A rental firm lends class sets of programmable robots to schools. It needs a small four-wheeled mecanum robot with a lidar, so that pupils can program it to drive ahead, sideways and on the spot, and to map a room. Each unit meets a new class every few weeks. Faulty programs run it into walls and table legs, and pupils pick it up by whatever part comes to hand. The firm's own staff repair it between hires. It works indoors on smooth floors and thin carpet, among dust and hair, and pupils should be able to watch the wheels work.

The firm's existing kit must fit:
- ultrasonic rangers with two round heads, 16 mm across at 26 mm centres, looking out level
- accessories with three-wire plugs at 2.5 mm pitch
- 12.6 V, 1 A chargers with a 3.5 × 1.35 mm plug

| Target | Value |
|---|---|
| Yearly volume | 1,000 |
| Works cost, aim | 220 dollars |
| Length × width × height | at most 320 × 270 × 145 mm |
| Mass | at most 2.6 kg |
| Payload | 1 kg |
| Supply | 11.1 V nominal |
| Speed with payload, to the end of a charge | at least 1.0 m/s |
| Driving time on a charge | at least 60 min |
| Clear height under the body | at least 20 mm |
| Lidar | all round, 0.2 to 7 m, 5 scans a second, laser class 1 |
| Accessories plugged in at once | at least 10 |
| Lifted by the lidar | 35 N |
| Sideways knock on the lidar | 30 N |
| Nose against a table leg | 100 N |
| Run into a wall at full speed | no damage |
| Pushing against a wall under power | no damage |
| Wheel change | one hand tool, 3 min |

---

**What hire does to it**

I plan for 2.6 kg, so 3.6 kg with the payload: 3.6 × 9.81 = 35 N, or 8.8 N a wheel. Set down on one corner, a single wheel takes the whole 35 N. A program that pushes at a wall makes the wheels slip. At a friction of 0.7 that takes at most 8.8 × 0.7 × 48.5 = 299 N mm, or 0.30 N m a wheel, and the motors must bear it.

**Main choices**

| Question | Taken | Rejected, and why |
|---|---|---|
| Wheel size | 97 mm | 80 mm lowers the axles by 8.5 mm. With the same motors, clear height falls from 22.4 to 13.9 mm. |
| Rollers a wheel | 9 | With 6, the roller's axis lies 39.2 / cos 30° = 45.3 mm out at its ends. That leaves a radius of about 3 mm, less than the core's 4.2. |
| Wheel support | on the gearbox shaft | An outer bearing needs a bracket that must come off at every wheel change. |
| Shell | 1.5 mm aluminium | 1 mm steel is about as stiff (210 × 1³ against 70 × 1.5³). Over about 0.1 m² of sheet it weighs 0.78 kg instead of 0.40, and the robot passes 2.6 kg. |
| Lidar | behind the controller | Above the controller's jacks, with the same room for its leads, its top comes to 146 mm, and it hides the buttons. |
| Bumpers | short and stiff, 1.5 mm aluminium | Soft ones: stopping 2.6 kg from 1.5 m/s takes 2.9 J, or 29 mm at 100 N. At both ends that makes 345 mm. |

**A wheel that rolls round and comes off with one screw**

The rollers stand at 45° with their axes 39.2 mm from the wheel's axis. Each barrel is 18.6 mm across in the middle and about 14.6 near the ends, which keeps the outline close to a 48.5 mm radius. Between neighbours there is a gap of about 6°, over which the wheel drops 48.5 × (1 − cos 3°) = 0.07 mm.

Each roller is a soft tread on a hard core, turning on a 2.9 mm steel pin. With 35 N at mid-span and no help from the core, the pin sees 35 × 44.4 / 4 / 2.39 = 163 MPa. The pins are riveted through both lugs, so pupils can't lose them.

The two hub halves of a wheel are the same piece, one turned over. Two moulds, one for each hand of wheel, therefore serve all eight halves, which the cost aim asks for.

A 12 mm hexagon coupler stays on the shaft. The wheel slides over it and one M4 screw holds it. Pupils can watch all four wheels, which stand outside the body. The hubs clear the floor by 48.5 − 46.4 = 2.1 mm, so thin carpet has to be tried.

**Motors that may push at a wall**

At 0.30 N m the wheel still turns at about 221 rpm, which takes 0.30 × 23.1 = 6.9 W. A 4 W motor is too small. I take a bought 12 W, 30:1 gearmotor, rated at 0.34 N m. It draws 0.2 + 0.30 / 0.26 = 1.35 A and heats its winding with 1.35² × 2.2 = 4.0 W. If a wheel jams, a comparator on the controller stops all four drives after about 10 s, whatever the program does.

The shaft is 6 mm. The wheel's middle lies 24 mm beyond its boss, and the contact wanders up to 12 mm further out along a slanted roller: 35 × 36 / 21.2 = 59 MPa on one wheel. The gearbox's own bearings carry the wheel; its maker must confirm that load.

Two motors lie end to end across the body. They take 2 × 60.5 = 121 mm of the 139 inside and leave 18 between them.

**Shell**

A downward-open channel of folded sheet carries everything. At 1,000 a year, laser and press brake need no large mould. The ends are open so that the motors slide in. Folded end panels close them and clasp the channel above and below. Two 16.2 mm holes at 26 mm centres take the ranger's heads.

The wheels stand 17 mm ahead of this nose. Bare, they would hit a wall first, and a shaft or a hub might give. So a folded bumper lies under each end panel, on its two lower M3 screws. Its turned-up edge is 230 mm wide and stands 154 − 143.5 = 10.5 mm ahead of the wheels, so it meets a wall before them even when that stands up to 69° askew. It ends 31 mm above the floor, which leaves the ranger's heads a view 15° downward. A table leg at its middle bends it with 100 × 125 / 4 / 49 = 64 MPa, and each screw takes 50 N; at its end it makes 100 × 52.5 / 49 = 107 MPa. Its two arms are weaker: if pupils lift the loaded robot by the bar beside one of them, that arm bends with 35 × 33 / 5.25 = 220 MPa, over the sheet's yield of about 190. The plate described below must cure that too.

The deck is acrylic, which insulates the controller. It lies flat on the metal, so a hand on it doesn't bend it.

Little deck is free for a load. A folded bracket on each side wall therefore holds a shelf of 36 × 45 mm level with the deck, between the wheels and clear of the switch, the fuse and the charging plug. It covers some of the wall's accessory holes. Loads up to 40 mm high stay below the lidar's view, and two slots take their screws or straps. Half a kilogram within that room must be as dense as steel, 500 / (3.6 × 4.5 × 4) = 7.7 g/cm³; bulkier loads jut out beyond the shelf. If pupils lift the loaded robot by the edge of one shelf, that bends with 35 × 45 / 13.5 = 117 MPa, under the sheet's yield of about 190.

**Lidar above its own wiring**

The lidar is a bought class 1 unit, 0.15 to 8 m, 6 scans a second. Four 24 mm posts leave 13 mm under its plugs for the leads to turn. It looks out 120 mm above the floor, over cable loops that reach about 111.

The posts screw into nuts in the metal, not in the acrylic. A 30 N knock at the top, 54.5 mm above the deck, gives 1.6 N m. Shared over post pairs 47 and 58 mm apart, that is about 16 N a post.

**Power and cables**

With 5% rolling drag each motor needs 0.02 N m and 0.28 A. With 0.2 A for the electronics, a 2.6 Ah pack lasts 2.6 / 1.3 = 2 h. At rated torque and full accessory load the pack gives 4 × 1.5 + 30 W / (11.1 × 0.9) = 9 A, and 9.7 A at 9 V, just under its 10 A fuse; whether the fuse holds that when warm has to be tested. The toggle switch cuts all drives.

Six cores run from each motor through a grommet in the deck to the controller. The controller has twelve three-pin sockets, and a surge array guards its USB lines. A charge board behind the right wall takes the firm's plug.

**Materials and processes**

| Pieces | Material | Process |
|---|---|---|
| Body, end panels, bumpers, load brackets, floor, battery strap, switch plate | aluminium 5052-H32 | laser cut; folded except floor and switch plate |
| Deck, controller cover | acrylic | laser cut |
| Battery pad | foam | cut flat |
| Couplers | aluminium 6061-T6 | turned from hexagon bar |
| Hub halves, wheel centres | ABS | injection moulded |
| Roller cores | acetal (POM) | injection moulded |
| Roller treads | TPE | moulded round the cores |
| Roller pins | steel C10C | cold headed |
| Controller, sensor and charge boards | FR4 | etched and soldered |
| Gearmotors, lidar, pack, switch, plugs, screws | – | bought |

**Assembly and repair**

1. Press the nuts into the flat blank, then fold and coat it.
2. Fit the deck, controller, switch, fuse and charge board.
3. Slide in the motors and plug in the harness.
4. Fit the lidar, then the end panels, the front one with its sensor, and the bumpers under them.
5. Strap the pack to the floor, plug it in and close the floor with four screws.
6. Screw on the load brackets, lock the couplers on the shafts and screw on the wheels, with like hands on each diagonal.

The pack comes out with the floor. For a new roller, staff drill out its pin and rivet in another. A motor comes out through the end, once its wheel, coupler, four screws, end panel with bumper and the floor are off and its plug is pulled.

**Check against the brief**

| Target | Verdict |
|---|---|
| 1,000 a year | met: 36 × 1,000 rollers a year are moulded and as many pins cold headed, and the sheet needs no mould |
| Cost | not costed, which must be done before release; folded sheet, like hub halves and wheels without bearings of their own serve it |
| Size | met: 308 × 238 × 127.5 mm, of 320 × 270 × 145 |
| Mass | missed: the parts without leads add up to about 2.57 kg, of which bumpers and load brackets take 0.07, and stronger bumpers add 0.04 (see below). That makes 2.61 kg before the leads, the ranger's bracket and the guard and cover named below, which are still to be weighed. A 1 mm floor and a 2 mm deck would save 0.03 kg each; whether that is enough has to be worked out |
| Payload 1 kg | to be tested: each load bracket takes half of it, which bends the shelf with 5 × 22.5 / 13.5 = 8 MPa; the pair must be tested with 1 kg before release |
| Supply | met: 11.1 V |
| Speed | met: at 9 V and with payload 300 × 9 / 11.1 − 5 = 238 rpm, 1.2 m/s, over the 1.0 |
| Driving time | about 2 h by the sum above, but 2.6 / 2.8 = 0.93 h, or 56 min, with 15 W of accessories: the firm must say what they draw, and if it is that much, the pack must grow; to be tested |
| Clear height | met: 22.4 mm under the bumpers' screw heads, over the 20 |
| Lidar | met by its rating: 0.15 to 8 m for 0.2 to 7, 6 scans a second for 5, class 1 |
| Accessories | met: 12 sockets at 2.5 mm pitch, for 10 |
| Ranger and charger | charger met by a 3.5 × 1.35 mm jack; ranger missed so far: its heads fit their holes, but the model has no bracket to hold it. A board 20 mm high leaves at most 9 mm above or below it in the nose, and a straight plug on its edge takes about 14. The firm's rangers and plugs must be measured, and bracket and lead worked out together, before release |
| Lift and knock on the lidar | to be tested; its own spindle is the doubt |
| Nose, 100 N | to be tested; a table leg meets the bumper first, which bears it by the sum above |
| Wall at full speed | missed so far: the bumpers meet it 10.5 mm ahead of the wheels, but by the sum below their arms stay bent |
| Pushing at a wall | slip, at 0.30 N m for 2.6 kg and the payload, is under the rated 0.34; to be tested |
| Wheel change | one screw, one key; time to be tested |

At a wall a bumper has to stop 2.6 × 1.5² / 2 = 2.9 J. If it gives 2 mm with all behind it, that makes 1.5 kN on average, or 1,500 / 2 / 4.5 = 167 MPa across each of its two screws; the peak may be twice that. With the payload and a fresh charge, at 1.7 m/s, it is 3.6 × 1.7² / 2 = 5.2 J.

The bumper's arms don't bear even the smaller blow. The wall meets the turned-up edge at least 2.2 mm above their middle. With no help from friction at the wall, that bends each arm with 750 × 2.2 / 5.25 = 314 MPa, over the yield of about 190. Before release one plate as wide as the end panel, 138 mm, must take the place of the two arms. It sees 1,500 × 2.2 / 52 = 63 MPa and adds 0.02 kg an end. At 5.2 J, with the wall at the edge's top, that becomes 2,600 × 6.2 / 52 = 310 MPa, so it needs pressed ribs too. Whether the bumpers, the end panels and the lidar then bear the blow, and the wheels a sideways hit, has to be tested. The gearboxes have no seals, the lidar's belt runs open to dust and hair, and there is no emergency stop beyond the toggle. The belt needs a guard, and the cable loops a cover against pupils' hands. Gearboxes and rollers must be run in dust and hair, and the firm asked whether the toggle will do.

design.py (build123d, millimetres) builds the pieces and their assembly, and ends with product, the parts list, where each made piece names the folder of its shop programs. Its other words: bodies: what moves as one, the first standing still; joins: how the copies of a body hold; joints: a tree, each at 0 in the pose drawn; holds_by: the pair that keeps a setting, or hand, or load; couples: gears, screws, belts and cables; rolls: how it runs on the floor; cables: drawn only; order: each copy with the way it comes from, and how far; show: about six seconds of the product at work; set: formed after fitting; along: threaded on before the wire is fixed; carries: the load of its use; yearly: how many are made in a year; spec: the ratings, loads, sizes and flows of such a product; drives: what moves each axis; tools: tool points with their payload; unit: two parts of one bought reducer or screw. Part 1 of 2:

FILE: design.py
"""Mecanum teaching robot with lidar. x: the robot's left, y: its rear, z: up."""
import functools
import math

from build123d import *


# Running gear
WHEEL_R, WHEELBASE, TRACK = 48.5, 190, 195
ROLLERS, ROLLER_ANGLE, ROLLER_R = 9, 45, 9.3
ROLLER_ORBIT = WHEEL_R - ROLLER_R
TREAD_HALF, TREAD_END_R = 19.3, 7.1
CORE_D, COLLAR_D, COLLAR_T, COLLAR_GROOVE, STUB_D, STUB_L = 8.4, 11.4, 2, 0.3, 4.9, 0.7
PIN_HOLE, PIN_D, ROLLER_BORE, PIN_HEAD_D, PIN_HEAD_H = 3, 2.9, 3.15, 4.6, 0.6
SINK_D, TAIL_BORE, TAIL_BORE_L, LEAD_IN = 4.2, 1.8, 2, 0.35  # the pin's hollow tail is flared into a countersink in the outer lug
CRADLE_H, CRADLE_PLAY = 0.5, 0.2  # a half ring on each lug stops the roller in line with the holes
FLANK = math.tan(math.radians(40))  # of countersinks, cradles and stubs: flatter than the lugs lean, so that they leave the mould
LUG_IN, LUG_OUT = 22.2, 25.7  # a lug's faces, along the roller from its middle
HUB_HALF, HUB_WALL, HUB_BORE, DRUM_R = 21.2, 2, 18.2, 25
TOOTH = [(38.2, -3), (38.2, 9.5), (42.6, 14.2), (42.6, 20.5)]  # one tooth of the flange, about the wheel's axis, with its roller's middle at y = 0
TOOTH_FILLETS, TIP_R, TIP_ROUND = [1.5, 4, 3, 3.4], 46.4, 5.5
LUG_RELIEF = [(45, 1.6), (36.5, 4.6), (32.5, 10.5), (45, 10.5)]  # a lug narrows toward its tip: radius, width beside the pin
WEB_EDGE, WEB_SLOPE = [(26.5, -2), (39.2, 6.5)], 0.8  # the flange's slope beside each roller
HUB_SCREWS, HUB_SCREW_R, PEG_R, PEG_ANGLE, PEG_D, PEG_H = 3, 17, 21.5, 40, 3, 1.8
SPOKES, SPOKE_SPREAD, RIB_T, WINDOW_R, WINDOW_W = 6, 11, 1.3, 15, 4.5
COUPLER_AF, COUPLER_L, COUPLER_X = 12, 36, 74.5  # 12 mm hexagon wheel drive
COUPLER_TAP_L, REAMER_SHORT, POCKET_PLAY = 11, 0.3, 0.15
SET_SCREW_D, SET_SCREW_L, SET_SCREW_AT, SET_SCREW_ANGLES = 3, 4, 6, (0, 120)  # the first bears on the shaft's flat
SEAT_Z = COUPLER_X + COUPLER_L - TRACK / 2  # the coupler's end, from the wheel's middle
# name: side, end, hand of the rollers, angle of the first roller
WHEELS = {"front left": (1, -1, 1, 6), "front right": (-1, -1, -1, 3), "rear left": (1, 1, -1, 1), "rear right": (-1, 1, 1, 3)}

# Gearmotor: the standard 37 mm face, M3 on a 31 mm circle, 6 mm D shaft 7 mm off the middle
GEARBOX_D, GEARBOX_L, CAN_D, CAN_L, ENCODER_AT, MOTOR_L = 36.6, 22, 34.5, 30, 53, 60.5
SHAFT_D, SHAFT_FLAT, SHAFT_OFFSET, SHAFT_END, BOSS_D, BOSS_H = 6, 2.5, 7, 16.3, 12, 4
MOTOR_PCD, MOTOR_SCREW_ANGLES, GEAR_RATIO = 31, (30, 150, 210, 330), 30
ENCODER_SOCKET_X = 8
MOTOR_TILT = 5  # the gearbox hangs below its axle, clear of the deck's nuts

# Body
SHEET, BEND_R = 1.5, 1.5
BODY_W, BODY_TOP, BODY_BOTTOM, BODY_END, FLANGE_W = 142, 70, 27, 104, 14
WALL_X = BODY_W / 2
COUPLER_BORE_L = WALL_X - SHEET + SHAFT_END - COUPLER_X  # the shaft's end bottoms in the bore and keeps the coupler 1 off the gearbox's boss
NOSE_Y, NOSE_TOP, NOSE_BOTTOM, SLOPE = 126.3, 58.9, 32, 30
PANEL_W, PANEL_EDGE_Y = 138, 94
SCREW_X, DECK_SCREW_Y, PANEL_SCREW_Y, FLOOR_SCREW_Y = 62.5, 86.5, 99, 52
DECK_W, DECK_L, DECK_T = 139, 186, 3
DECK_TOP = BODY_TOP + DECK_T
FLOOR_W, FLOOR_L = 136, 187
BUMPER_W, BUMPER_Y, BUMPER_BACK, BUMPER_TOP, BUMPER_ARM = 230, 154, 142, 31, 14  # its front and the back of its bar, clear of the wheels
LOAD_W, LOAD_L, LOAD_Y, LOAD_FOOT, LOAD_SCREW = 36, 45, -7, 20, 14  # the last two below and about the axles' height
M3_CLEAR, M25_CLEAR, M25_WIDE, CLINCH_HOLE = 3.5, 2.8, 3, 4.2
RANGER_Z, RANGER_PITCH, RANGER_D, RANGER_SCREW_X = 46.3, 26, 16.2, 28  # the large holes take the two transducers of an HC-SR04 ranger
PATTERN_D, FACE_PATTERN_X, FACE_PATTERN_R, SLOPE_PATTERN_X, SLOPE_PATTERN_R, SLOPE_PATTERN_AT = 8.2, 47.8, 8.1, 55, 10, 12.7
FACE_PATTERN_ANGLES, SLOPE_PATTERN_ANGLES = (0, 45, 135, 180, 225, 315), (30, 150, 210, 330)
SWIVEL_Y, SWIVEL_R, WALL_PATTERN_Y, SWITCH_Y, BUSH_D = -19, 12, 59, 21, 12
WALL_HOLES = [(1.5, 0, 4.5), (0, 6.5, M25_CLEAR), (0, -6.5, M25_CLEAR), (9, 3, M25_CLEAR), (9, -3, M25_CLEAR)]  # y, height over the axles, d
CABLE_WAY_Y, CABLE_WAY_L, CABLE_WAY_W = 11.5, 44, 13
BATTERY, BATTERY_Y, PACK_SOCKET_X, STRAP_W, STRAP_FOOT = (70, 55, 23), -20, -27, 40, 14
PACK_PLAY, TAB_W, TAB_H = 0.5, 36, 15  # the strap's legs and its two end tabs box the pack in
PAD_FREE, PAD_T = 6, 4  # firm closed-cell sponge, as cut and under the strapped pack, on which it presses with 40 kPa or 150 N
CLIP_X, CLIP_Y, CLIP_H, STRIP_X = 14, 45, 2.4, 36  # under the body's top
STRAP_SCREWS = [(x, y * (BATTERY[1] / 2 + 11)) for x in (-13, 13) for y in (-1, 1)]

# Charge board: it hangs parts down under the body's top, by the right wall; places on it are about its middle
CHARGE_SIZE, CHARGE_Y, CHARGE_GAP, CHARGE_POST_H = (30, 35), -35, 0.5, 8
CHARGE_POSTS, LOOM_SOCKET, STRIP_SOCKET = [(2, 13), (10.5, -13)], (8, 0.5), (-8, -13)
JACK_SIZE, JACK_AXIS, JACK_HOLE = (9.3, 8, 5.3), 2.7, 7  # takes a 3.5 x 1.35 plug
JACK_AT = ((JACK_SIZE[0] - CHARGE_SIZE[0]) / 2, 7)

# Plugs and sockets. JST series: pitch, length beyond the pins' pitches, width, height
JST = {"PH": (2, 1.9, 4.5, 6), "PA": (2, 2, 5.3, 7.5), "XH": (2.5, 2.4, 5.75, 7), "VH": (3.96, 0, 6.8, 9.4)}
PLUG_SEAT, PLUG_GRIP = 1.5, 0.03
TAG, RECEPTACLE_L = (4.8, 0.8, 7), 19  # 4.8 x 0.8 push-on tags
SWITCH_DEPTH, SWITCH_TAG_PITCH, FUSE_DEPTH, FUSE_TAG_PITCH = SHEET + 19, 20, 24, 5.2  # behind the wall's outer face

# Controller; places on it are the robot's x and y
PCB_T, PCB_CENTRE, PCB_SIZE, PCB_CORNER = 1.6, (6, -46), (117, 87), 3.5
SPACER_H, POST_H, COVER_T, STANDOFF_HOLE = 3, 6, 3, 3.7
PCB_Z = DECK_TOP + SPACER_H
PCB_TOP = PCB_Z + PCB_T
COVER_POSTS = [(PCB_CENTRE[0] + x, PCB_CENTRE[1] + y) for x in (-55, 55) for y in (-40, 40)]
PCB_SCREWS = [(-46, -56), (-44, -14), (-2, -26), (53.5, -25), (41, -58)]  # reached from below, between the motors
PCB_SPACERS = [*PCB_SCREWS, (12, -85.7), (-22.5, -85.7)]  # the last two only stand on the deck
BUTTONS = [(-8.3 + x, -54 + y) for y in (7.3, -7.3) for x in (-7.8, 7.8)]
BUTTON_D, BUTTON_FOOT, BUTTON_TOP, BUTTON_FLANGE_D = 11.5, 4.4, 12, 13.7
PLUNGER_W, PLUNGER_HEAD, PLUNGER_TOP, BUTTON_TRAVEL = 3.8, 1.8, 7.3, 0.3  # the square head of a 12 x 12 tactile switch
PORT_PITCH, PORT_FRONT, PORT_COLUMNS = 6.85, -82.8, [(22.7, 3), (37, 3), (51, 6)]
PORTS = [(x, PORT_FRONT + k * PORT_PITCH) for x, count in PORT_COLUMNS for k in range(count)]
MOTOR_SOCKETS = {"rear right": (-20.5, -5.8), "front right": (-8.2, -11.6), "front left": (7.2, -11.6), "rear left": (19.5, -5.8)}
DRIVERS = [(-25 + 16 * k, -17.6) for k in range(4)]
LIDAR_SOCKET, USB_AT, DC_AT, XT30_AT, RADIO_AT = (-33.5, -10), (-45, -43.5), (38, -9), (50.4, -8), (-36.6, -76.7)
USB_TVS_AT = (-36, -53.6)  # the TVS array beside the USB socket
JACKS = [(-11.5, -80), (2, -80)]  # CAN, I2C
JACK_PEGS, JACK_PEG_HOLE = [(-3.81, -3.3), (3.81, -3.3)], 3.2  # the two board-lock pegs of a 4P4C jack
HEADERS = [((13.2, -62.5), 15), ((61, -57.8), 18)]
CAPACITORS, CHOKE_AT = [(-30.5, -37.5), (4.3, -35.6), (54.2, -38)], (42.3, -35)
LAMP_WINDOW = (-50, -74)

# Nose sensor, about the middle of its two posts
SENSOR_SIZE, SENSOR_SHIFT, SENSOR_POST_H, SENSOR_HEADER_X = (21.5, 15), -8.1, 10, -17
SENSOR_HOLES = [(0, -SLOPE_PATTERN_R / 2), (0, SLOPE_PATTERN_R / 2)]

# Lidar: a bought, calibrated unit, about the head's axis at the underside of its base
LIDAR_POST_H = 24
LIDAR_AT = (-10, 58.5, DECK_TOP + LIDAR_POST_H)
BASE_R, LOBE_R, LOBE_X, BASE_H, BASE_WALL, FLOOR_Z, FLOOR_TOP = 34, 16.2, 45.5, 8, 1.7, 3, 4.8
EARS, EAR_D = [(x, s * y) for x, y in ((33.5, 23.5), (-24.5, 29)) for s in (-1, 1)], 6.5
BASE_BOSSES, BASE_BOSS_D = [(40, 17.5), (40, -17.5)], 4.5
SPINDLE_D, SPINDLE_Z = 17, 1
BASE_BOARD_Z, BASE_BOARD_SIZE, LIDAR_PCB_T = -1.5, (46, 38), 1.2
BASE_BOARD_SCREWS = [(19, 15), (19, -15), (-19, 15), (-19, -15)]
BASE_SOCKETS = {"lead": (-5, -14.5), "motor": (8.5, -14.5)}
SPIN_MOTOR_D, SPIN_MOTOR_L, SPIN_SHAFT_D, SPIN_SCREW_Y = 28, 11.5, 2, 10.5
BELT_Z, BELT_CORD, HEAD_GROOVE_R, PULLEY_GROOVE_R, PULLEY_D, PULLEY_H, PULLEY_GROOVE_W = 9, 1.5, 29.3, 7.25, 18.5, 4.5, 1.85
PULLEY_DISH_D, PULLEY_HUB_D = 13, 5
HEAD_R, HEAD_RIM_Z, ROTOR_FOOT, HEAD_TOP, HEAD_FLAT_Z = 31.2, 9.9, 6.7, 30.5, 12
HEAD_FLAT_X, SHELF_Z, POCKET_Z, WELL_Z, OPTICS_Z = 28.4, 18.5, 24.5, 27.6, 23
OPTICS_FACE = [(-34, -5), (-25.3, 3), (-17.5, 15), (-17.5, 34)]
POCKET_CORNER = (-18.1, -4.5)
CAP_SCREWS = [(8, 24.3, WELL_Z), (8, -24.3, WELL_Z), (-23, -11, POCKET_Z)]  # x, y, height of the seat
SIGHT, WINDOWS, OPTICS_SET_BACK, OPTICS_L = 147, [(-23.5, 5.8, 6), (-17.5, 22.5, 4.5)], 1.5, 8  # lens and laser: x, y, d; both look along SIGHT
CAP_SCREW_L, BOARD_SCREW_L = 9.5, 6.5
PILOT_29 = 2.3  # for thread-forming screws
DRAFT, PIN_DRAFT = 1, 0.6

UP = (Align.CENTER, Align.CENTER, Align.MIN)
DOWN = (Align.CENTER, Align.CENTER, Align.MAX)
CUT = Mode.SUBTRACT
FLIP = Rot(180, 0, 0)


def polar(radius, angle):
    return radius * math.cos(math.radians(angle)), radius * math.sin(math.radians(angle))


def level(z):
    return Plane.XY.offset(z)


def round_corners(sketch, points, radii):
    """Fillets the corners of the open sketch that lie at these points."""
    for (x, y), radius in zip(points, radii):
        fillet(sketch.vertices().sort_by_distance((x, y, 0))[0], radius)


def drafted(outline, z0, z1):
    """An outline raised from z0 to z1, its sides leaning in by the draft."""
    with BuildPart() as prism:
        extrude(Pos(0, 0, z0) * outline, z1 - z0, dir=(0, 0, 1))
        draft(prism.faces().sort_by(Axis.Z)[1:-1], Plane((0, 0, z0), z_dir=(0, 0, z1 - z0)), DRAFT)
    return prism.part


def cored_hole(d, depth):
    """The pin that moulds a hole of that mean diameter, from its mouth on z = 0 upward."""
    lean = depth / 2 * math.tan(math.radians(PIN_DRAFT))
    return Solid.make_cone(d / 2 + lean, d / 2 - lean, depth)


def lathe_section(points):
    """A section (r, z) to revolve about Z."""
    with BuildSketch(Plane.XZ) as section:
        Polygon(*points, align=None)
    return section.sketch


def sheet_section(plane, corners):
    """Folded sheet: one face runs through the corners, and the metal lies on its left."""
    points = [Vector(p) for p in corners]
    ways = [(b - a).normalized() for a, b in zip(points, points[1:])]
    lefts = [Vector(-w.Y, w.X) for w in (ways[0], *ways, ways[-1])]
    others = [p + (a + b) * (SHEET / (1 + a.dot(b))) for p, a, b in zip(points, lefts, lefts[1:])]
    with BuildSketch(plane) as section:
        with BuildLine():
            Polyline(*points, *others[::-1], close=True)
        make_face()
        for near, far, a, b in zip(points[1:], others[1:], ways, ways[1:]):
            inside, outside = (far, near) if a.cross(b).Z > 0 else (near, far)
            round_corners(section, [(inside.X, inside.Y), (outside.X, outside.Y)], [BEND_R, BEND_R + SHEET])
    return section.sketch


# ---------------------------------------------------------------- body

RISE = math.tan(math.radians(SLOPE))
PANEL_TOP, PANEL_BOTTOM = BODY_TOP + SHEET, BODY_BOTTOM - SHEET
BODY_FOLDS = [(FLANGE_W - WALL_X, BODY_BOTTOM), (-WALL_X, BODY_BOTTOM), (-WALL_X, BODY_TOP), (WALL_X, BODY_TOP), (WALL_X, BODY_BOTTOM), (WALL_X - FLANGE_W, BODY_BOTTOM)][::-1]
PANEL_FOLDS = [(-PANEL_EDGE_Y, PANEL_TOP), ((PANEL_TOP - NOSE_TOP) / RISE - NOSE_Y, PANEL_TOP), (-NOSE_Y, NOSE_TOP),
               (-NOSE_Y, NOSE_BOTTOM), ((NOSE_BOTTOM - PANEL_BOTTOM) / RISE - NOSE_Y, PANEL_BOTTOM), (-PANEL_EDGE_Y, PANEL_BOTTOM)]
STRAP_X, STRAP_Y, STRAP_H = BATTERY[0] / 2 + PACK_PLAY, BATTERY[1] / 2 + PACK_PLAY, BATTERY[2] + PAD_T
STRAP_FOLDS = [(-STRAP_Y - STRAP_FOOT - SHEET, 0), (-STRAP_Y, 0), (-STRAP_Y, STRAP_H), (STRAP_Y, STRAP_H), (STRAP_Y, 0), (STRAP_Y + STRAP_FOOT + SHEET, 0)]
TAB_FOLDS = [(-STRAP_X, STRAP_H - TAB_H), (-STRAP_X, STRAP_H), (STRAP_X, STRAP_H), (STRAP_X, STRAP_H - TAB_H)]
SLOPE_FACE = Plane(Plane((0, *PANEL_FOLDS[1]), (1, 0, 0), (0, -RISE, 1)).from_local_coords((0, -SLOPE_PATTERN_AT)), (1, 0, 0), (0, -RISE, 1))
BUMPER_FOLDS = [(-BUMPER_Y, BUMPER_TOP), (-BUMPER_Y, PANEL_BOTTOM - SHEET), (-PANEL_EDGE_Y, PANEL_BOTTOM - SHEET)]
LOAD_FOLDS = [(-LOAD_FOOT, 0), (DECK_TOP - WHEEL_R, 0), (DECK_TOP - WHEEL_R, LOAD_L)]
MOTOR_Y = WHEELBASE / 2 - SHAFT_OFFSET
LIDAR_FEET = [(LIDAR_AT[0] + x, LIDAR_AT[1] + y) for x, y in EARS]
CHARGE_BOARD = Pos(SHEET + CHARGE_GAP + CHARGE_SIZE[0] / 2 - WALL_X, CHARGE_Y, BODY_TOP - CHARGE_POST_H) * FLIP
CHARGE_FEET = [tuple((CHARGE_BOARD * Pos(*at)).position)[:2] for at in CHARGE_POSTS]
CHARGE_JACK = CHARGE_BOARD * Pos(*JACK_AT, PCB_T)


def four(x, y):
    return [(a * x, b * y) for b in (-1, 1) for a in (-1, 1)]


def hole_pattern(radius, angles):
    """An accessory pattern: a cable hole in a ring of screw holes."""
    with BuildSketch() as pattern:
        Circle(PATTERN_D / 2)
        with Locations(*[polar(radius, a) for a in angles]):
            Circle(M25_CLEAR / 2)
    return pattern.sketch


def deck_holes():
    """What passes both deck and body: the harness and the controller's screws."""
    with BuildSketch() as holes:
        with Locations((0, CABLE_WAY_Y)):
            SlotOverall(CABLE_WAY_L, CABLE_WAY_W)
        with Locations(*PCB_SCREWS):
            Circle(M25_WIDE / 2)
    return holes.sketch


def make_body():
    top, bottom = BODY_TOP - 4, BODY_BOTTOM + 4
    cheek = [(BODY_END, top), (NOSE_Y - (top - NOSE_TOP) / RISE, top), (NOSE_Y, NOSE_TOP), (NOSE_Y, bottom), (BODY_END, bottom)]
    with BuildPart() as body:
        extrude(sheet_section(Plane.XZ, BODY_FOLDS), BODY_END, both=True)
        with BuildSketch(Plane.YZ.offset(WALL_X - SHEET), Plane.YZ.offset(-WALL_X)) as cheeks:  # the walls run on beside the end panels
            Polygon(*cheek[::-1], align=None)
            round_corners(cheeks, cheek[1:4], [3, 3, 3])
            mirror(about=Plane.YZ)
        extrude(amount=SHEET, dir=(1, 0, 0))
        with BuildSketch(Plane.YZ.shift_origin((0, 0, WHEEL_R))):
            for end in (-1, 1):
                with Locations((end * WHEELBASE / 2, 0)):
                    Circle(BOSS_D / 2 + 0.2)
                gearbox = Pos(end * WHEELBASE / 2, 0) * Rot(0, 0, 90 + end * (90 + MOTOR_TILT)) * Pos(SHAFT_OFFSET, 0)
                with Locations(*[gearbox * Pos(*polar(MOTOR_PCD / 2, a)) for a in MOTOR_SCREW_ANGLES]):
                    Circle(M3_CLEAR / 2)
                with Locations((end * WALL_PATTERN_Y, 0)):
                    add(hole_pattern(FACE_PATTERN_R, FACE_PATTERN_ANGLES))
            with Locations((SWIVEL_Y, 0)):
                add(hole_pattern(SWIVEL_R, (90, 270)))
            for start in (-48, 132):
                SlotArc(Edge.make_circle(SWIVEL_R, Plane((SWIVEL_Y, 0, 0)), start, start + 96), M3_CLEAR)
            for y, z, d in WALL_HOLES:
                with Locations((y, z)):
                    Circle(d / 2)
            with Locations((LOAD_Y, LOAD_SCREW), (LOAD_Y, -LOAD_SCREW)):
                Circle(CLINCH_HOLE / 2)
            with Locations((SWITCH_Y, 0)):
                Circle(BUSH_D / 2 + 0.15)
        extrude(amount=WALL_X, both=True, mode=CUT)
        with BuildSketch(Plane((CHARGE_JACK * Pos(0, 0, JACK_AXIS)).position, z_dir=(-1, 0, 0))):
            Circle(JACK_HOLE / 2)
        extrude(amount=JACK_SIZE[0], mode=CUT)
        with BuildSketch(level(BODY_TOP)):
            add(deck_holes())
            with Locations(*four(SCREW_X, DECK_SCREW_Y), *four(SCREW_X, PANEL_SCREW_Y), *LIDAR_FEET, *CHARGE_FEET):
                Circle(CLINCH_HOLE / 2)
        extrude(amount=-SHEET, mode=CUT)
        with BuildSketch(level(BODY_BOTTOM)):
            with Locations(*four(SCREW_X, PANEL_SCREW_Y), *four(SCREW_X, FLOOR_SCREW_Y)):
                Circle(CLINCH_HOLE / 2)
        extrude(amount=SHEET, mode=CUT)
    return body.part


def make_end_panel():
    with BuildPart() as panel:
        extrude(sheet_section(Plane.YZ, PANEL_FOLDS), PANEL_W / 2, both=True)
        with BuildSketch(Plane.XZ.offset(NOSE_Y).shift_origin((0, -NOSE_Y, RANGER_Z))):
            with GridLocations(RANGER_PITCH, 0, 2, 1):
                Circle(RANGER_D / 2)
            with GridLocations(2 * RANGER_SCREW_X, 0, 2, 1):
                Circle(M25_CLEAR / 2)
            with GridLocations(2 * FACE_PATTERN_X, 0, 2, 1):
                add(hole_pattern(FACE_PATTERN_R, FACE_PATTERN_ANGLES))
        extrude(amount=-SHEET, mode=CUT)
        with BuildSketch(SLOPE_FACE):
            with GridLocations(2 * SLOPE_PATTERN_X, 0, 2, 1):
                add(hole_pattern(SLOPE_PATTERN_R, SLOPE_PATTERN_ANGLES))
        extrude(amount=-SHEET, mode=CUT)
        with Locations(*[(x, -PANEL_SCREW_Y, PANEL_TOP) for x in (-SCREW_X, SCREW_X)]):
            Hole(M3_CLEAR / 2)
    return panel.part


def make_bumper():
    """Two arms under an end panel, on its lower screws, and a bar ahead of the wheels."""
    with BuildPart() as bumper:
        extrude(sheet_section(Plane.YZ, BUMPER_FOLDS), BUMPER_W / 2, both=True)
        with BuildSketch(level(PANEL_BOTTOM)):
            for x, width in ((0, PANEL_W - 2 * BUMPER_ARM), (-BUMPER_W / 2, BUMPER_W - PANEL_W), (BUMPER_W / 2, BUMPER_W - PANEL_W)):
                with Locations((x, -PANEL_EDGE_Y)):
                    Rectangle(width, 2 * (BUMPER_BACK - PANEL_EDGE_Y))
        extrude(amount=-SHEET, mode=CUT)
        fillet(bumper.edges().filter_by(Axis.Z).filter_by_position(Axis.Y, -BUMPER_BACK - 0.1, 0), 3)
        fillet(bumper.edges().filter_by(Axis.Y).group_by(Axis.Z)[-1], 3)
        with Locations(*[(x, -PANEL_SCREW_Y, PANEL_BOTTOM) for x in (-SCREW_X, SCREW_X)]):
            Hole(M3_CLEAR / 2)
    return bumper.part


def make_load_bracket():
    """A side wall's outer face at z = 0, +Y up; the shelf is level with the deck."""
    with BuildPart() as bracket:
        extrude(sheet_section(Plane.YZ, LOAD_FOLDS), LOAD_W / 2, both=True)
        fillet(bracket.edges().filter_by(Axis.Y).group_by(Axis.Z)[-1], 4)
        fillet(bracket.edges().filter_by(Axis.Z).group_by(Axis.Y)[0], 4)
        with BuildSketch(Plane.XZ.offset(WHEEL_R - DECK_TOP)):  # slots for the load's screws or straps
            with Locations((-11, 26), (11, 26)):
                SlotOverall(26, M3_CLEAR, rotation=90)
        extrude(amount=SHEET, mode=CUT)
        with Locations((0, LOAD_SCREW, SHEET), (0, -LOAD_SCREW, SHEET)):
            Hole(M3_CLEAR / 2)
    return bracket.part


def make_deck():
    with BuildPart() as deck:
        with BuildSketch():
            RectangleRounded(DECK_W, DECK_L, 2)
            add(deck_holes(), mode=CUT)
            with Locations(*four(SCREW_X, DECK_SCREW_Y)):
                Circle(M3_CLEAR / 2, mode=CUT)
            with Locations(*LIDAR_FEET):
                Circle(M25_WIDE / 2, mode=CUT)
        extrude(amount=DECK_T)
    return deck.part


def make_floor():
    with BuildPart() as floor:
        with BuildSketch():
            RectangleRounded(FLOOR_W, FLOOR_L, 3)
            with Locations(*four(SCREW_X, FLOOR_SCREW_Y), *[(x, y + BATTERY_Y) for x, y in STRAP_SCREWS]):
                Circle(M3_CLEAR / 2, mode=CUT)
            with Locations((0, -MOTOR_Y + 12), (0, MOTOR_Y - 12)), GridLocations(12, 0, 9, 1):  # vents under the motors
                SlotOverall(20, 3, rotation=90, mode=CUT)
        extrude(amount=SHEET)
    return floor.part


def make_battery_strap():
    with BuildPart() as strap:
        extrude(sheet_section(Plane.YZ, STRAP_FOLDS), STRAP_W / 2, both=True)
        extrude(sheet_section(Plane.XZ, TAB_FOLDS), TAB_W / 2, both=True)
        fillet([e for e in strap.edges().filter_by(Axis.Z) if abs(abs(e.center().X) - STRAP_W / 2) + abs(abs(e.center().Y) - TAB_W / 2) < 0.01], 3)
        fillet(strap.edges().filter_by(Axis.X).filter_by_position(Axis.Z, STRAP_H - TAB_H - 0.1, STRAP_H - TAB_H + 0.1), 3)
        with Locations(*STRAP_SCREWS):
            Cylinder(CLINCH_HOLE / 2, SHEET, align=UP, mode=CUT)
    return strap.part


def make_battery_pad():  # as cut: the pack sinks into it by a third
    with BuildPart() as pad:
        with BuildSketch():
            RectangleRounded(BATTERY[0], BATTERY[1], 4)
        extrude(amount=PAD_FREE)
    return pad.part


def make_switch_plate():
    with BuildPart() as plate:
        with BuildSketch():
            RectangleRounded(16, 29, 3.5)
            Circle(BUSH_D / 2 + 0.15, mode=CUT)
        extrude(amount=0.8)
    return plate.part


# ---------------------------------------------------------------- wheels

def roller_frame(hand, k):
    """Roller k in the wheel's frame: its own Z runs along its pin, outward."""
    return Rot(0, 0, k * 360 / ROLLERS) * Pos(ROLLER_ORBIT, 0, 0) * Rot(-hand * ROLLER_ANGLE, 0, 0)


def valley(lug, drop):
    """The notch between a lug and the web beside the next roller, for a right-hand hub."""
    (u0, v0), (u1, v1) = WEB_EDGE
    web = Plane((u1, v1, HUB_HALF - drop), z_dir=(WEB_SLOPE * (v1 - v0) / (u1 - u0), -WEB_SLOPE, 1))
    with BuildPart() as notch:
        with Locations((30, 20, 1)):
            Box(60, 60, 24, align=UP)
        split(bisect_by=Plane(roller_frame(1, 0)).offset(lug))
        split(bisect_by=Plane(Rot(0, 0, 360 / ROLLERS) * web.location))
    return notch.part


def countersink():
    """A lead-in for the pin, from a lug's face on z = 0 downward; it also centres the drill."""
    mouth, floor = SINK_D / 2, PIN_HOLE / 2 - 0.2
    with BuildPart() as sink:
        revolve(lathe_section([(0, 0.1), (mouth + 0.1 / FLANK, 0.1), (floor, (floor - mouth) * FLANK), (0, (floor - mouth) * FLANK)]), Axis.Z)
    return sink.part


def cradle():
    """A half ring under a lug's face on z = 0, open toward the wheel's rim."""
    foot, ramp = STUB_D / 2 + CRADLE_PLAY, CRADLE_H / FLANK
    with BuildPart() as ring:
        revolve(Rot(0, 0, 90) * lathe_section([(foot, 0), (foot + ramp, -CRADLE_H), (foot + ramp + 0.5, -CRADLE_H), (foot + 2 * ramp + 0.5, 0)]), Axis.Z, 180)
    return ring.part


def on_lugs(along):
    return [roller_frame(1, k) * Pos(0, 0, along) for k in range(ROLLERS)]


@functools.cache
def hub_outside():
    """A right-hand hub half before it is hollowed round the rollers."""
    corners = [Vector(p).rotate(Axis.Z, k * 360 / ROLLERS) for k in range(ROLLERS) for p in TOOTH]
    with BuildSketch() as star:
        Polygon(*corners, align=None)
        round_corners(star, [(p.X, p.Y) for p in corners], TOOTH_FILLETS * ROLLERS)
    with BuildPart() as hub:
        add(drafted(star.sketch, 0, HUB_HALF))
        with BuildSketch(Plane.XZ), Locations((TIP_R - TIP_ROUND, HUB_HALF - TIP_ROUND)):  # the teeth round off toward the face
            Rectangle(2 * TIP_ROUND, 2 * TIP_ROUND, align=Align.MIN)
            Circle(TIP_ROUND, mode=CUT)
        revolve(axis=Axis.Z, mode=CUT)
        with PolarLocations(0, ROLLERS):
            add(valley(LUG_OUT, 0), mode=CUT)
        with Locations(*on_lugs(LUG_OUT)):
            add(countersink(), mode=CUT)
        with Locations((0, 0, HUB_WALL)):
            Cone(DRUM_R, DRUM_R + 0.4, HUB_HALF - HUB_WALL, align=UP, mode=CUT)
        Cone(HUB_BORE / 2, HUB_BORE / 2 + 0.1, HUB_WALL, align=UP, mode=CUT)
        with PolarLocations(HUB_SCREW_R, HUB_SCREWS):
            Cylinder(1.6, HUB_WALL, align=UP, mode=CUT)
        with PolarLocations(PEG_R, HUB_SCREWS, -PEG_ANGLE):
            Cylinder(PEG_D / 2 + 0.05, HUB_WALL, align=UP, mode=CUT)
        with PolarLocations(PEG_R, HUB_SCREWS, PEG_ANGLE):  # pegs that clock the other half
            Cone(PEG_D / 2 - 0.1, PEG_D / 2, PEG_H, align=DOWN)
    return hub.part


@functools.cache
def hub_room():
    """The room under the flange, in which the rollers turn."""
    with BuildPart() as room:
        revolve(lathe_section([(DRUM_R + HUB_WALL, 0), (50, 0), (50, HUB_HALF - HUB_WALL), (DRUM_R + HUB_WALL + 0.4, HUB_HALF - HUB_WALL)]), Axis.Z)
        with PolarLocations(0, ROLLERS):
            add(valley(LUG_IN, 1.4 * HUB_WALL), mode=CUT)
        with Locations(*on_lugs(LUG_IN)):
            add(cradle(), mode=CUT)
            add(FLIP * countersink())
        with BuildSketch(*[Plane(lug) for lug in on_lugs(LUG_IN - 1)]):
            Polygon(*[(r - ROLLER_ORBIT, w) for r, w in LUG_RELIEF[::-1]], align=None)
        extrude(amount=LUG_OUT - LUG_IN + 3.5)
    return room.part


@functools.cache
def make_right_hand_hub():
    with BuildPart() as hub:
        add(hub_outside())
        add(hub_room(), mode=CUT)
        with Locations(*on_lugs(LUG_IN - 1)):
            Cylinder(PIN_HOLE / 2, LUG_OUT - LUG_IN + 2, align=UP, mode=CUT)
    return hub.part


def make_left_hand_hub():
    with BuildPart() as hub:
        add(mirror(make_right_hand_hub(), Plane.XZ, mode=Mode.PRIVATE))
    return hub.part


DISH = [(7.5, SEAT_Z + 2), (23, 18)]  # the face of the wheel centre between its ribs


def make_wheel_centre():
    (r0, z0), (r1, z1) = DISH
    face, rim = HUB_HALF + 0.3, DRUM_R + 0.15
    with BuildPart() as centre:
        revolve(lathe_section([(2.2, SEAT_Z), (2.2, z0), (4.2, z0), (4.3, 20), (5.9, 20), (6, z0), (r0, z0), (r1, z1), (r1 + 0.2, face), (rim - 0.5, face), (rim - 0.1, face - 0.4),
                               (rim, z1 - 2), (r1, z1 - 2), (9, z0 - 1.7), (8.7, -2), (2.2, -2)]), Axis.Z)
        with BuildSketch(level(SEAT_Z)):  # pocket for the 12 mm hexagon drive
            RegularPolygon((COUPLER_AF + POCKET_PLAY) / 2, 6, major_radius=False, rotation=30)
        extrude(amount=-SEAT_Z - 2, taper=-0.6, mode=CUT)
        for spread in (-SPOKE_SPREAD, SPOKE_SPREAD):  # six spokes, each a pair of ribs
            with PolarLocations(0, SPOKES, spread + 30):
                add(spoke_rib())
        with BuildSketch(), PolarLocations(WINDOW_R, HUB_SCREWS, 180 / HUB_SCREWS):  # windows in every second gap between the spokes
            RectangleRounded(WINDOW_W, WINDOW_W, 0.6)
        extrude(amount=HUB_HALF, mode=CUT)
        with Locations((0, 0, HUB_WALL)), PolarLocations(HUB_SCREW_R, HUB_SCREWS):
            Cone(2.95, 3.1, z0 - HUB_WALL + 0.8, align=UP)
            add(cored_hole(PILOT_29, z0 - HUB_WALL - 0.5), mode=CUT)
    return centre.part


def spoke_rib():
    (r0, z0), (r1, z1) = DISH
    with BuildPart() as rib:
        with BuildSketch(Plane.YZ.offset(5)):
            Polygon((-RIB_T / 2 - 0.1, z0 - 0.5), (RIB_T / 2 + 0.1, z0 - 0.5), (RIB_T / 2, 19.5), (-RIB_T / 2, 19.5), align=None)
        with BuildSketch(Plane.YZ.offset(r1 + 1)):
            Polygon((-RIB_T / 2 - 0.1, z1 - 0.5), (RIB_T / 2 + 0.1, z1 - 0.5), (RIB_T / 2, HUB_HALF), (-RIB_T / 2, HUB_HALF), align=None)
        loft(ruled=True)
    return rib.part


def make_roller_core():
    r, bore, collar, groove = COLLAR_D / 2, ROLLER_BORE / 2, TREAD_HALF + COLLAR_T, TREAD_HALF + COLLAR_T / 2
    end = collar + STUB_L
    half = [(CORE_D / 2, TREAD_HALF), (r, TREAD_HALF), (r, groove - COLLAR_GROOVE), (r - COLLAR_GROOVE, groove), (r, groove + COLLAR_GROOVE), (r, collar - 0.3), (r - 0.3, collar),
            (STUB_D / 2 + STUB_L / FLANK, collar), (STUB_D / 2, end), (bore + LEAD_IN, end), (bore, end - LEAD_IN)]
    with BuildPart() as core:
        revolve(lathe_section([*half, *[(x, -z) for x, z in half[::-1]]]), Axis.Z)
    return core.part


def make_roller_tread():
    with BuildPart() as tread:
        with BuildSketch(Plane.XZ) as section:
            with BuildLine():
                crown = ThreePointArc((TREAD_END_R, -TREAD_HALF), (ROLLER_R, 0), (TREAD_END_R, TREAD_HALF))
                Polyline(crown @ 1, (CORE_D / 2, TREAD_HALF), (CORE_D / 2, -TREAD_HALF), crown @ 0)
            make_face()
            fillet(section.vertices().group_by(Axis.X)[-1], 1.2)
        revolve(axis=Axis.Z)
    return tread.part


def pin_section(tail_end=None):
    """A semi-tubular rivet, seated in the countersinks of both lugs. With tail_end it is the blank, whose straight tail ends there."""
    r, head, sink, bore, end = PIN_D / 2, PIN_HEAD_D / 2, SINK_D / 2, TAIL_BORE / 2, LUG_OUT
    neck, top, floor = end - (sink - r) * FLANK, -end - PIN_HEAD_H, end - TAIL_BORE_L
    flared = [(r, neck), (sink, end), (r - 0.1, end), (bore, end - 0.4)]
    tail = [(r, tail_end - LEAD_IN), (r - LEAD_IN, tail_end), (bore, tail_end)] if tail_end else flared
    return [(0, top), (head - 0.3, top), (head, top + 0.3), (head, -end), (sink, -end), (r, -neck), *tail, (bore, floor), (0, floor)]


def make_roller_pin(tail_end=None):
    with BuildPart() as pin:
        revolve(lathe_section(pin_section(tail_end)), Axis.Z)
    return pin.part


def set_screw_frame(angle):
    """On the coupler's axis, Z out through a set screw."""
    return Pos(0, 0, SET_SCREW_AT) * Rot(0, 0, angle) * Rot(0, 90, 0)


def make_coupler():
    pilot, reamed = SHAFT_D - 0.2, COUPLER_BORE_L - REAMER_SHORT
    with BuildPart() as coupler:
        with BuildSketch():
            RegularPolygon(COUPLER_AF / 2, 6, major_radius=False)
        extrude(amount=COUPLER_L)
        r = COUPLER_AF / 2 - 0.2
        revolve(lathe_section([(SHAFT_D / 2 + 0.3, 0), (r, 0), (r + 2, 2), (r + 2, COUPLER_L - 2), (r, COUPLER_L), (2, COUPLER_L), (2, COUPLER_L - COUPLER_TAP_L), (1.65, COUPLER_L - COUPLER_TAP_L),
                               (1.65, COUPLER_BORE_L), (pilot / 2, COUPLER_BORE_L), (pilot / 2, reamed), (SHAFT_D / 2, reamed), (SHAFT_D / 2, 0.3)]), Axis.Z, mode=Mode.INTERSECT)
        with Locations(*[set_screw_frame(angle - 90) for angle in SET_SCREW_ANGLES]):
            Cylinder(SET_SCREW_D / 2, COUPLER_AF, align=UP, mode=CUT)
    return coupler.part


# ---------------------------------------------------------------- gearmotor: its face at z = 0, its shaft on Z, its middle toward +X

ENCODER_SOCKET = Pos(ENCODER_SOCKET_X, 0, -PCB_T - JST["XH"][2] / 2) * Rot(0, 90, 0) * Rot(0, 0, 90)


def make_gearmotor():
    with BuildPart() as motor:
        with Locations((SHAFT_OFFSET, 0, 0)):
            Cylinder(GEARBOX_D / 2, GEARBOX_L, align=DOWN)
            Cylinder(CAN_D / 2, GEARBOX_L + CAN_L, align=DOWN)
            Cylinder(5, ENCODER_AT, align=DOWN)
        chamfer(motor.edges().filter_by(GeomType.CIRCLE).filter_by(lambda e: e.radius > GEARBOX_D / 2 - 0.1), 0.5)
        Cylinder(BOSS_D / 2, BOSS_H, align=UP)
        with Locations((0, 0, BOSS_H)):
            Hole(SHAFT_D / 2 + 0.02, BOSS_H + 14.2)
        with Locations((SHAFT_OFFSET, 0, -11.8)):
            Cylinder(4.1, 8.4, align=DOWN, mode=CUT)
            Cylinder(1.03, MOTOR_L, align=DOWN, mode=CUT)
        with Locations((SHAFT_OFFSET, 0, 0)), PolarLocations(MOTOR_PCD / 2, 6, 30):
            Hole(1.5, 8)
    return motor.part


def make_output_shaft():
    with BuildPart() as shaft:
        with Locations((0, 0, SHAFT_END)):
            Cylinder(SHAFT_D / 2 - 0.01, SHAFT_END + 14, align=DOWN)
        chamfer(shaft.edges().sort_by(Axis.Z)[-1], 0.5)
        with Locations((SHAFT_FLAT + 1, 0, SHAFT_END)):
            Box(2, SHAFT_D, 9, align=DOWN, mode=CUT)
    return shaft.part


def make_motor_rotor():  # pinion, shaft and encoder magnet
    with BuildPart() as rotor:
        revolve(lathe_section([(0, -12), (3.8, -12), (3.8, -20), (1, -20), (1, 4 - MOTOR_L), (7, 4 - MOTOR_L), (7, -MOTOR_L), (0, -MOTOR_L)]), Axis.Z)
    return rotor.part


def make_encoder_board():
    length, width, height = jst_size("XH", 6)
    with BuildPart() as board:
        Cylinder(CAN_D / 2, PCB_T, align=DOWN)
        Hole(1.5)
        with Locations((0, 0, -PCB_T)), PolarLocations(9, 2, 135, 180):  # Hall sensors
            Box(1.5, 4, MOTOR_L - ENCODER_AT - PCB_T, align=DOWN)
        with Locations(ENCODER_SOCKET):  # XH socket, side entry
            Box(length, width, height, align=UP)
            with Locations((0, 0, PLUG_SEAT)):
                Box(length - 1, width - 1, height, align=UP, mode=CUT)
    return board.part


# ---------------------------------------------------------------- controller

def controller_outline():
    with BuildSketch() as outline:
        with Locations(PCB_CENTRE):
            RectangleRounded(*PCB_SIZE, PCB_CORNER)
    return outline.sketch


def make_controller_board():
    with BuildPart() as board:
        extrude(controller_outline(), PCB_T)
        with Locations(*COVER_POSTS, *PCB_SPACERS):
            Hole(STANDOFF_HOLE / 2)
        for at, d, legs in ((USB_AT, 2.3, [(2, -6), (2, 6)]), (DC_AT, 1.6, [(0, -6.5), (0, -0.5), (-4.7, -3.5)]), (XT30_AT, 1.9, [(-2.5, -8.6), (2.5, -8.6)]),
                            *[(at, JACK_PEG_HOLE, JACK_PEGS) for at in JACKS]):
            with Locations(at), Locations(*legs):
                Hole(d / 2)
    return board.part


def make_cover():
    front, rear, right = PCB_CENTRE[1] - PCB_SIZE[1] / 2, PCB_CENTRE[1] + PCB_SIZE[1] / 2, PCB_CENTRE[0] - PCB_SIZE[0] / 2
    with BuildPart() as cover:
        with BuildSketch():
            add(controller_outline())
            notches = [((JACKS[0][0] + JACKS[1][0]) / 2, front, 26.4, 34), (-5.8, rear, 66.5, 24.4), (DC_AT[0], rear, 10, 28.5), (right, USB_AT[1], 32.5, 13.2)]
            notches += [(x, front, 11, 2 * (PORT_FRONT - front + (count - 0.4) * PORT_PITCH)) for x, count in PORT_COLUMNS]
            windows = [(*CHOKE_AT, 14, 14), (*LAMP_WINDOW, 2.2, 6), *[(*at, 3.4, pins * 2.54 + 0.8) for at, pins in HEADERS]]
            for x, y, width, length in notches + windows:
                with Locations((x, y)):
                    RectangleRounded(width, length, 0.8, mode=CUT)
            for places, d in ((BUTTONS, BUTTON_D + 1), (CAPACITORS, 7.4), (COVER_POSTS, M25_WIDE)):
                with Locations(*places):
                    Circle(d / 2, mode=CUT)
        extrude(amount=COVER_T)
    return cover.part


def make_button_cap():
    r, flange, foot, roof = BUTTON_D / 2, BUTTON_FLANGE_D / 2, BUTTON_FOOT, BUTTON_TOP - 1.1
    mouth = PLUNGER_TOP - PLUNGER_HEAD
    with BuildPart() as cap:
        revolve(lathe_section([(0, BUTTON_TOP), (r - 0.25, BUTTON_TOP), (r, foot + 1), (flange - 0.05, foot + 1), (flange, foot), (r - 1.2, foot), (r - 1.4, roof),
                               (3.4, roof), (3.3, mouth), (0, mouth)]), Axis.Z)
        fillet(cap.edges().filter_by(GeomType.CIRCLE).sort_by(Axis.Z)[-1], 0.9)
        with Locations((0, 0, mouth)):  # socket for the switch's square head
            Box(PLUNGER_W - PLUG_GRIP, PLUNGER_W - PLUG_GRIP, PLUNGER_HEAD, align=UP, mode=CUT)
    return cap.part


def make_tact_switch():
    with BuildPart() as switch:
        Box(12, 12, 3.5, align=UP)
        with Locations((0, 0, 1 - BUTTON_TRAVEL)):
            Cylinder(3.55, 2 + BUTTON_TRAVEL, align=UP, mode=CUT)
            Cylinder(3.05, 3.5, align=UP, mode=CUT)
    return switch.part


def make_tact_plunger():
    with BuildPart() as plunger:
        revolve(lathe_section([(0, 1), (3.5, 1), (3.5, 3), (3, 3), (3, 4), (1.5, 4), (1.5, PLUNGER_TOP), (0, PLUNGER_TOP)]), Axis.Z)
        with Locations((0, 0, PLUNGER_TOP)):
            Box(PLUNGER_W, PLUNGER_W, PLUNGER_HEAD, align=DOWN)
    return plunger.part


def jst_size(series, pins):
    pitch, ends, width, height = JST[series]
    return pins * pitch + ends, width, height


def make_socket(series, pins):
    """An upright JST socket with its keyway."""
    pitch, (length, width, height) = JST[series][0], jst_size(series, pins)
    with BuildPart() as socket:
        Box(length, width, height, align=UP)
        with Locations((0, 0, PLUG_SEAT)):
            Box(length - 1, width - 1, height, align=UP, mode=CUT)
            with GridLocations(pitch, 0, pins, 1):
                Box(0.5, 0.5, height - 2.5, align=UP)
        with Locations((0, width / 2, 2.5)), GridLocations((pins - 1) * pitch, 0, 2, 1):
            Box(0.9, 1.2, height, align=UP, mode=CUT)
    return socket.part


def make_plug(series, pins):
    pitch, (length, width, height) = JST[series][0], jst_size(series, pins)
    with BuildPart() as plug:
        Box(length - 1, width - 1 + PLUG_GRIP, height + 0.5, align=UP)
        with Locations((0, 0, height - 0.5)):
            Box(length - 0.1, width - 1 + PLUG_GRIP, 1, align=UP)
        with GridLocations(pitch, 0, pins, 1):
            Box(pitch - 0.6, pitch - 0.4, height + 0.5, align=UP, mode=CUT)
    return plug.part


def make_header(pins):
    with BuildPart() as header:
        Box(2.5, pins * 2.54, 8.5, align=UP)
        with Locations((0, 0, 8.5)), GridLocations(0, 2.54, 1, pins):
            Box(1.1, 1.1, 6, align=DOWN, mode=CUT)
    return header.part


def make_modular_jack():  # 4P4C, mouth toward -Y
    with BuildPart() as jack:
        Box(11.6, 13.5, 13.6, align=UP)
        with Locations((0, -1.75, 4.2)):
            Box(7.8, 10, 6.8, align=UP, mode=CUT)
            Box(4, 10, 2.6, align=DOWN, mode=CUT)
        with Locations(*JACK_PEGS):
            Cylinder(JACK_PEG_HOLE / 2 - 0.05, PCB_T + 1, align=DOWN)
    return jack.part


def make_modular_plug():
    with BuildPart() as plug:
        with Locations((0, -3.25, 4.2)):
            Box(7.8 + PLUG_GRIP, 13, 6.7, align=UP)
            Box(3.2, 13, 1.8, align=DOWN)
        with Locations((0, -7.75, 7.5)):
            Box(5.6, 4, 2.4, mode=CUT)
    return plug.part


def make_usb_socket():  # type B, mouth toward -X
    with BuildPart() as socket:
        Box(16.3, 12, 11, align=UP)
        fillet(socket.edges().filter_by(Axis.X).group_by(Axis.Z)[-1], 0.8)
        with BuildSketch(Plane.YZ.offset(-8.15).shift_origin((-8.15, 0, 5.6))):
            Rectangle(8.5, 7.8)
            Rectangle(5.6, 3.2, mode=CUT)
        extrude(amount=9, mode=CUT)
    return socket.part


def make_dc_socket():  # 5.5 x 2.1, mouth toward +Y
    with BuildPart() as socket:
        Box(9, 14.4, 11, align=UP)
        with BuildSketch(Plane.XZ.offset(-7.2).shift_origin((0, 7.2, 6.5))):
            Circle(3.15)
            Circle(1, mode=CUT)
        extrude(amount=9, mode=CUT)
    return socket.part


def make_xt30_socket():  # mouth toward +Y
    with BuildPart() as socket:
        Box(10.2, 9, 5.2, align=UP)
        chamfer(socket.edges().filter_by(Axis.Y).group_by(Axis.Z)[-1], 1)
        with Locations((0, 2, 2.6)):
            Box(8, 5, 3.4, mode=CUT)
        with Locations((0, -6.7)), GridLocations(5, 0, 2, 1):
            Box(1.6, 4.6, 3.2, align=UP)
    return socket.part


def make_xt30_plug():
    with BuildPart() as plug:
        with Locations((0, 7.5, 0)):
            Box(10.2, 6, 5.2, align=UP)
        chamfer(plug.edges().filter_by(Axis.Y), 1)
        with Locations((0, 2, 2.6)):
            Box(8, 5, 3.4 + PLUG_GRIP)
    return plug.part


def make_radio_module():
    with BuildPart() as module:
        Box(18, 25.5, 0.8, align=UP)
        with Locations((0, 3, 0)):
            Box(15.8, 17.6, 3.1, align=UP)
    return module.part


def make_motor_driver():  # HTSSOP-16
    with BuildPart() as driver:
        Box(4.4, 5, 1.1, align=UP)
        with GridLocations(0, 0.65, 1, 8):
            Box(6.4, 0.25, 0.6, align=UP)
    return driver.part


def make_solder_post(height):
    """A surface-mount M2.5 standoff."""
    with BuildPart() as post:
        Cylinder(2.55, height, align=UP)
        Cylinder(1.75, 1.4, align=DOWN)
        Hole(1.25)
    return post.part


def make_sensor_board():
    with BuildPart() as board:
        with BuildSketch():
            with Locations((SENSOR_SHIFT, 0)):
                RectangleRounded(*SENSOR_SIZE, 1)
            with Locations(*SENSOR_HOLES):
                Circle(1.35, mode=CUT)
        extrude(amount=PCB_T)
    return board.part


def make_sensor_header():
    with BuildPart() as header:
        Box(2.5, 10.2, 2.5, align=UP)
        with Locations((-1.5, 0, 1.25)), GridLocations(0, 2.54, 1, 4):
            Box(3, 1.6, 1.6)
    return header.part


# ---------------------------------------------------------------- lidar

def base_outline(inset):
    """A teardrop round head and motor, squared off toward the two ears away from the motor."""
    big, small = BASE_R - inset, LOBE_R - inset
    touch = math.degrees(math.acos((BASE_R - LOBE_R) / LOBE_X))
    with BuildSketch() as outline:
        with BuildLine():
            lobe = CenterArc((LOBE_X, 0), small, 0, touch)
            head = CenterArc((0, 0), big, touch, 105 - touch)
            Line(lobe @ 1, head @ 0)
            Polyline(head @ 1, (-25 + inset / 2, 28.5 - inset), (-31 + inset, 25 - inset * 0.65), (-big, 4), (-big, 0))
            mirror(about=Plane.XZ)
        make_face()
    return outline.sketch


def make_lidar_base():
    with BuildPart() as base:
        add(drafted(base_outline(0), 0, BASE_H))
        add(drafted(base_outline(BASE_WALL), BASE_H, FLOOR_TOP), mode=CUT)
        add(drafted(base_outline(BASE_WALL), 0, FLOOR_Z), mode=CUT)
        with Locations(*EARS):
            Cone(EAR_D / 2, EAR_D / 2 - 0.15, BASE_H, align=UP)
            Cylinder(M25_WIDE / 2, BASE_H, align=UP, mode=CUT)
        with Locations(*[(x, y, FLOOR_TOP) for x, y in BASE_BOSSES]):
            Cylinder(BASE_BOSS_D / 2, BASE_H - FLOOR_TOP - 0.5, align=UP)
            Cylinder(1, BASE_H, align=UP, mode=CUT)
        with Locations((0, 0, SPINDLE_Z)):
            Cylinder(SPINDLE_D / 2 + 6, ROTOR_FOOT - SPINDLE_Z - 0.05, align=UP)
            Cylinder(SPINDLE_D / 2 + 0.03, BASE_H, align=UP, mode=CUT)
        with Locations(*[(x, y, BASE_BOARD_Z) for x, y in BASE_BOARD_SCREWS]):
            Cylinder(2.2, FLOOR_Z - BASE_BOARD_Z, align=UP)
            Cylinder(1.1, BOARD_SCREW_L - LIDAR_PCB_T + 0.5, align=UP, mode=CUT)
        with Locations((LOBE_X, 0, FLOOR_TOP)):
            Hole(3.1)
            with GridLocations(0, 2 * SPIN_SCREW_Y, 1, 2):
                Hole(1.15)
    return base.part


def make_lidar_rotor():
    r, groove, under = SPINDLE_D / 2, HEAD_GROOVE_R, SPINDLE_Z - 0.05
    with BuildPart() as rotor:
        revolve(lathe_section([(0, -0.5), (r + 3, -0.5), (r + 3, under), (r, under), (r, ROTOR_FOOT), (HEAD_R, ROTOR_FOOT), (HEAD_R - 0.05, BELT_Z - 0.9),
                               (groove, BELT_Z - 0.9), (groove, HEAD_RIM_Z), (0, HEAD_RIM_Z)]), Axis.Z)
    return rotor.part

def window_frames():
    """Lens and laser: the middle of each window with Z into the head, and its diameter."""
    return [(Plane((x, y, OPTICS_Z), z_dir=(*polar(-1, SIGHT), 0)), d) for x, y, d in WINDOWS]


def make_optics():
    with BuildPart() as optics:
        for plane, d in window_frames():
            with Locations(plane.offset(OPTICS_SET_BACK)):
                Cylinder(d / 2, OPTICS_L, align=UP)
        with BuildSketch(level(OPTICS_Z)):  # the bridge that keeps them in line
            lens, laser = (tuple(plane.offset(OPTICS_SET_BACK + OPTICS_L).origin)[:2] for plane, _ in window_frames())
            SlotCenterPoint((Vector(lens) + laser) / 2, laser, 8)
        extrude(amount=4, both=True)
    return optics.part


def make_lidar_cap():
    flat = [(HEAD_FLAT_X, -25), (40, -25), (40, 25), (HEAD_FLAT_X, 25)]
    recess = [*OPTICS_FACE, (-45, 34), (-45, -5)]
    pocket = [(-45, -34), (POCKET_CORNER[0], -34), POCKET_CORNER, (-45, POCKET_CORNER[1] + 4)]
    with BuildPart() as cap:
        with Locations((0, 0, HEAD_RIM_Z)):
            Cone(HEAD_R, HEAD_R - 0.35, HEAD_TOP - HEAD_RIM_Z, align=UP)
        for corners, z in ((flat, HEAD_FLAT_Z), (recess, SHELF_Z), (pocket, POCKET_Z)):
            with BuildSketch(level(z)):
                Polygon(*corners, align=None)
            extrude(amount=HEAD_TOP - z + 1, taper=-1, mode=CUT)
        with Locations(*CAP_SCREWS[:2]):
            Cone(2.5, 2.6, HEAD_TOP - WELL_Z, align=UP, mode=CUT)
        with Locations(*CAP_SCREWS):
            Cylinder(1.1, CAP_SCREW_L + 1, align=DOWN, mode=CUT)
        with Locations((0, 0, HEAD_TOP)):  # the dimple on its axis
            Cone(0.6, 1, 0.3, align=DOWN, mode=CUT)
        for plane, d in window_frames():
            with Locations(plane):
                Cylinder(d / 2, 2 * OPTICS_L, mode=CUT)
        add(make_optics(), mode=CUT)
    return cap.part


def make_pulley():
    with BuildPart() as pulley:
        Cylinder(PULLEY_D / 2, PULLEY_H)
        chamfer(pulley.edges().filter_by(GeomType.CIRCLE), 0.3)
        Cylinder(PULLEY_D / 2, PULLEY_GROOVE_W, mode=CUT)
        Cylinder(PULLEY_GROOVE_R, PULLEY_GROOVE_W)
        with BuildSketch(level(PULLEY_H / 2)):
            Circle(PULLEY_DISH_D / 2)
            Circle(PULLEY_HUB_D / 2, mode=CUT)
        extrude(amount=-0.3, mode=CUT)
        Hole(SPIN_SHAFT_D / 2)
    return pulley.part


def make_belt():
    big, small = HEAD_GROOVE_R + BELT_CORD / 2, PULLEY_GROOVE_R + BELT_CORD / 2
    touch = math.degrees(math.acos((big - small) / LOBE_X))
    with BuildPart() as belt:
        with BuildLine() as path:
            head = CenterArc((0, 0), big, touch, 360 - 2 * touch)
            lobe = CenterArc((LOBE_X, 0), small, -touch, 2 * touch)
            Line(head @ 1, lobe @ 0)
            Line(lobe @ 1, head @ 0)
        with BuildSketch(Plane(head @ 0, z_dir=head % 0)):
            Circle(BELT_CORD / 2)
        sweep(path=path.wire())
    return belt.part


def make_spin_motor():
    with BuildPart() as motor:
        Cylinder(SPIN_MOTOR_D / 2, SPIN_MOTOR_L, align=DOWN)
        fillet(motor.edges().filter_by(GeomType.CIRCLE), 0.8)
        Cylinder(3, 1.5, align=UP)
        with Locations((0, 0, 1.5)):
            Hole(SPIN_SHAFT_D / 2 + 0.02, 10)
        with GridLocations(0, 2 * SPIN_SCREW_Y, 1, 2):
            Hole(1, 3)
    return motor.part


def make_spin_motor_shaft():
    with BuildPart() as shaft:
        Cylinder(SPIN_SHAFT_D / 2, 16)
    return shaft.part


def make_base_board():
    with BuildPart() as board:
        with BuildSketch():
            RectangleRounded(*BASE_BOARD_SIZE, 3)
            with Locations(*BASE_BOARD_SCREWS):
                Circle(1.25, mode=CUT)
        extrude(amount=LIDAR_PCB_T)
    return board.part


# ---------------------------------------------------------------- supply

def make_battery():
    with BuildPart() as battery:
        Box(*BATTERY, align=UP)
        fillet(battery.edges().filter_by(Axis.X), 6)
        fillet(battery.faces().filter_by(Axis.X).edges(), 2)
        with Locations((PACK_SOCKET_X, BATTERY[1] / 2 - 2.5, BATTERY[2] / 2)):  # XT30 socket
            Box(8, 5, 3.4, mode=CUT)
    return battery.part


def make_toggle_switch():
    """The wall's outer face at z = 0, +Y up; an M12 x 0.75 bush."""
    with BuildPart() as switch:
        with Locations((0, 0, -SHEET)):
            Cylinder(8, 2, align=DOWN)
        with Locations((0, 0, -SHEET - 2)):
            Box(15, 28, SWITCH_DEPTH - SHEET - 2, align=DOWN)
        with Locations((0, 0, -SWITCH_DEPTH)), GridLocations(0, SWITCH_TAG_PITCH, 1, 2):
            Box(*TAG, align=DOWN)
        with Locations((0, 0, -SHEET)):
            Cylinder(BUSH_D / 2, 13, align=UP)
        chamfer(switch.edges().sort_by(Axis.Z)[-1], 0.7)
        with Locations((0, 0, 8)):
            Sphere(3.05, mode=CUT)
            Cone(2.2, 3.4, 3.5, align=UP, mode=CUT)
    return switch.part


def make_toggle_lever():
    with BuildPart() as lever:
        Sphere(3)
        Cone(1.6, 2.8, 17.5, align=UP)
        with Locations((0, 0, 17.5)):
            Sphere(2.85)
    return lever.part
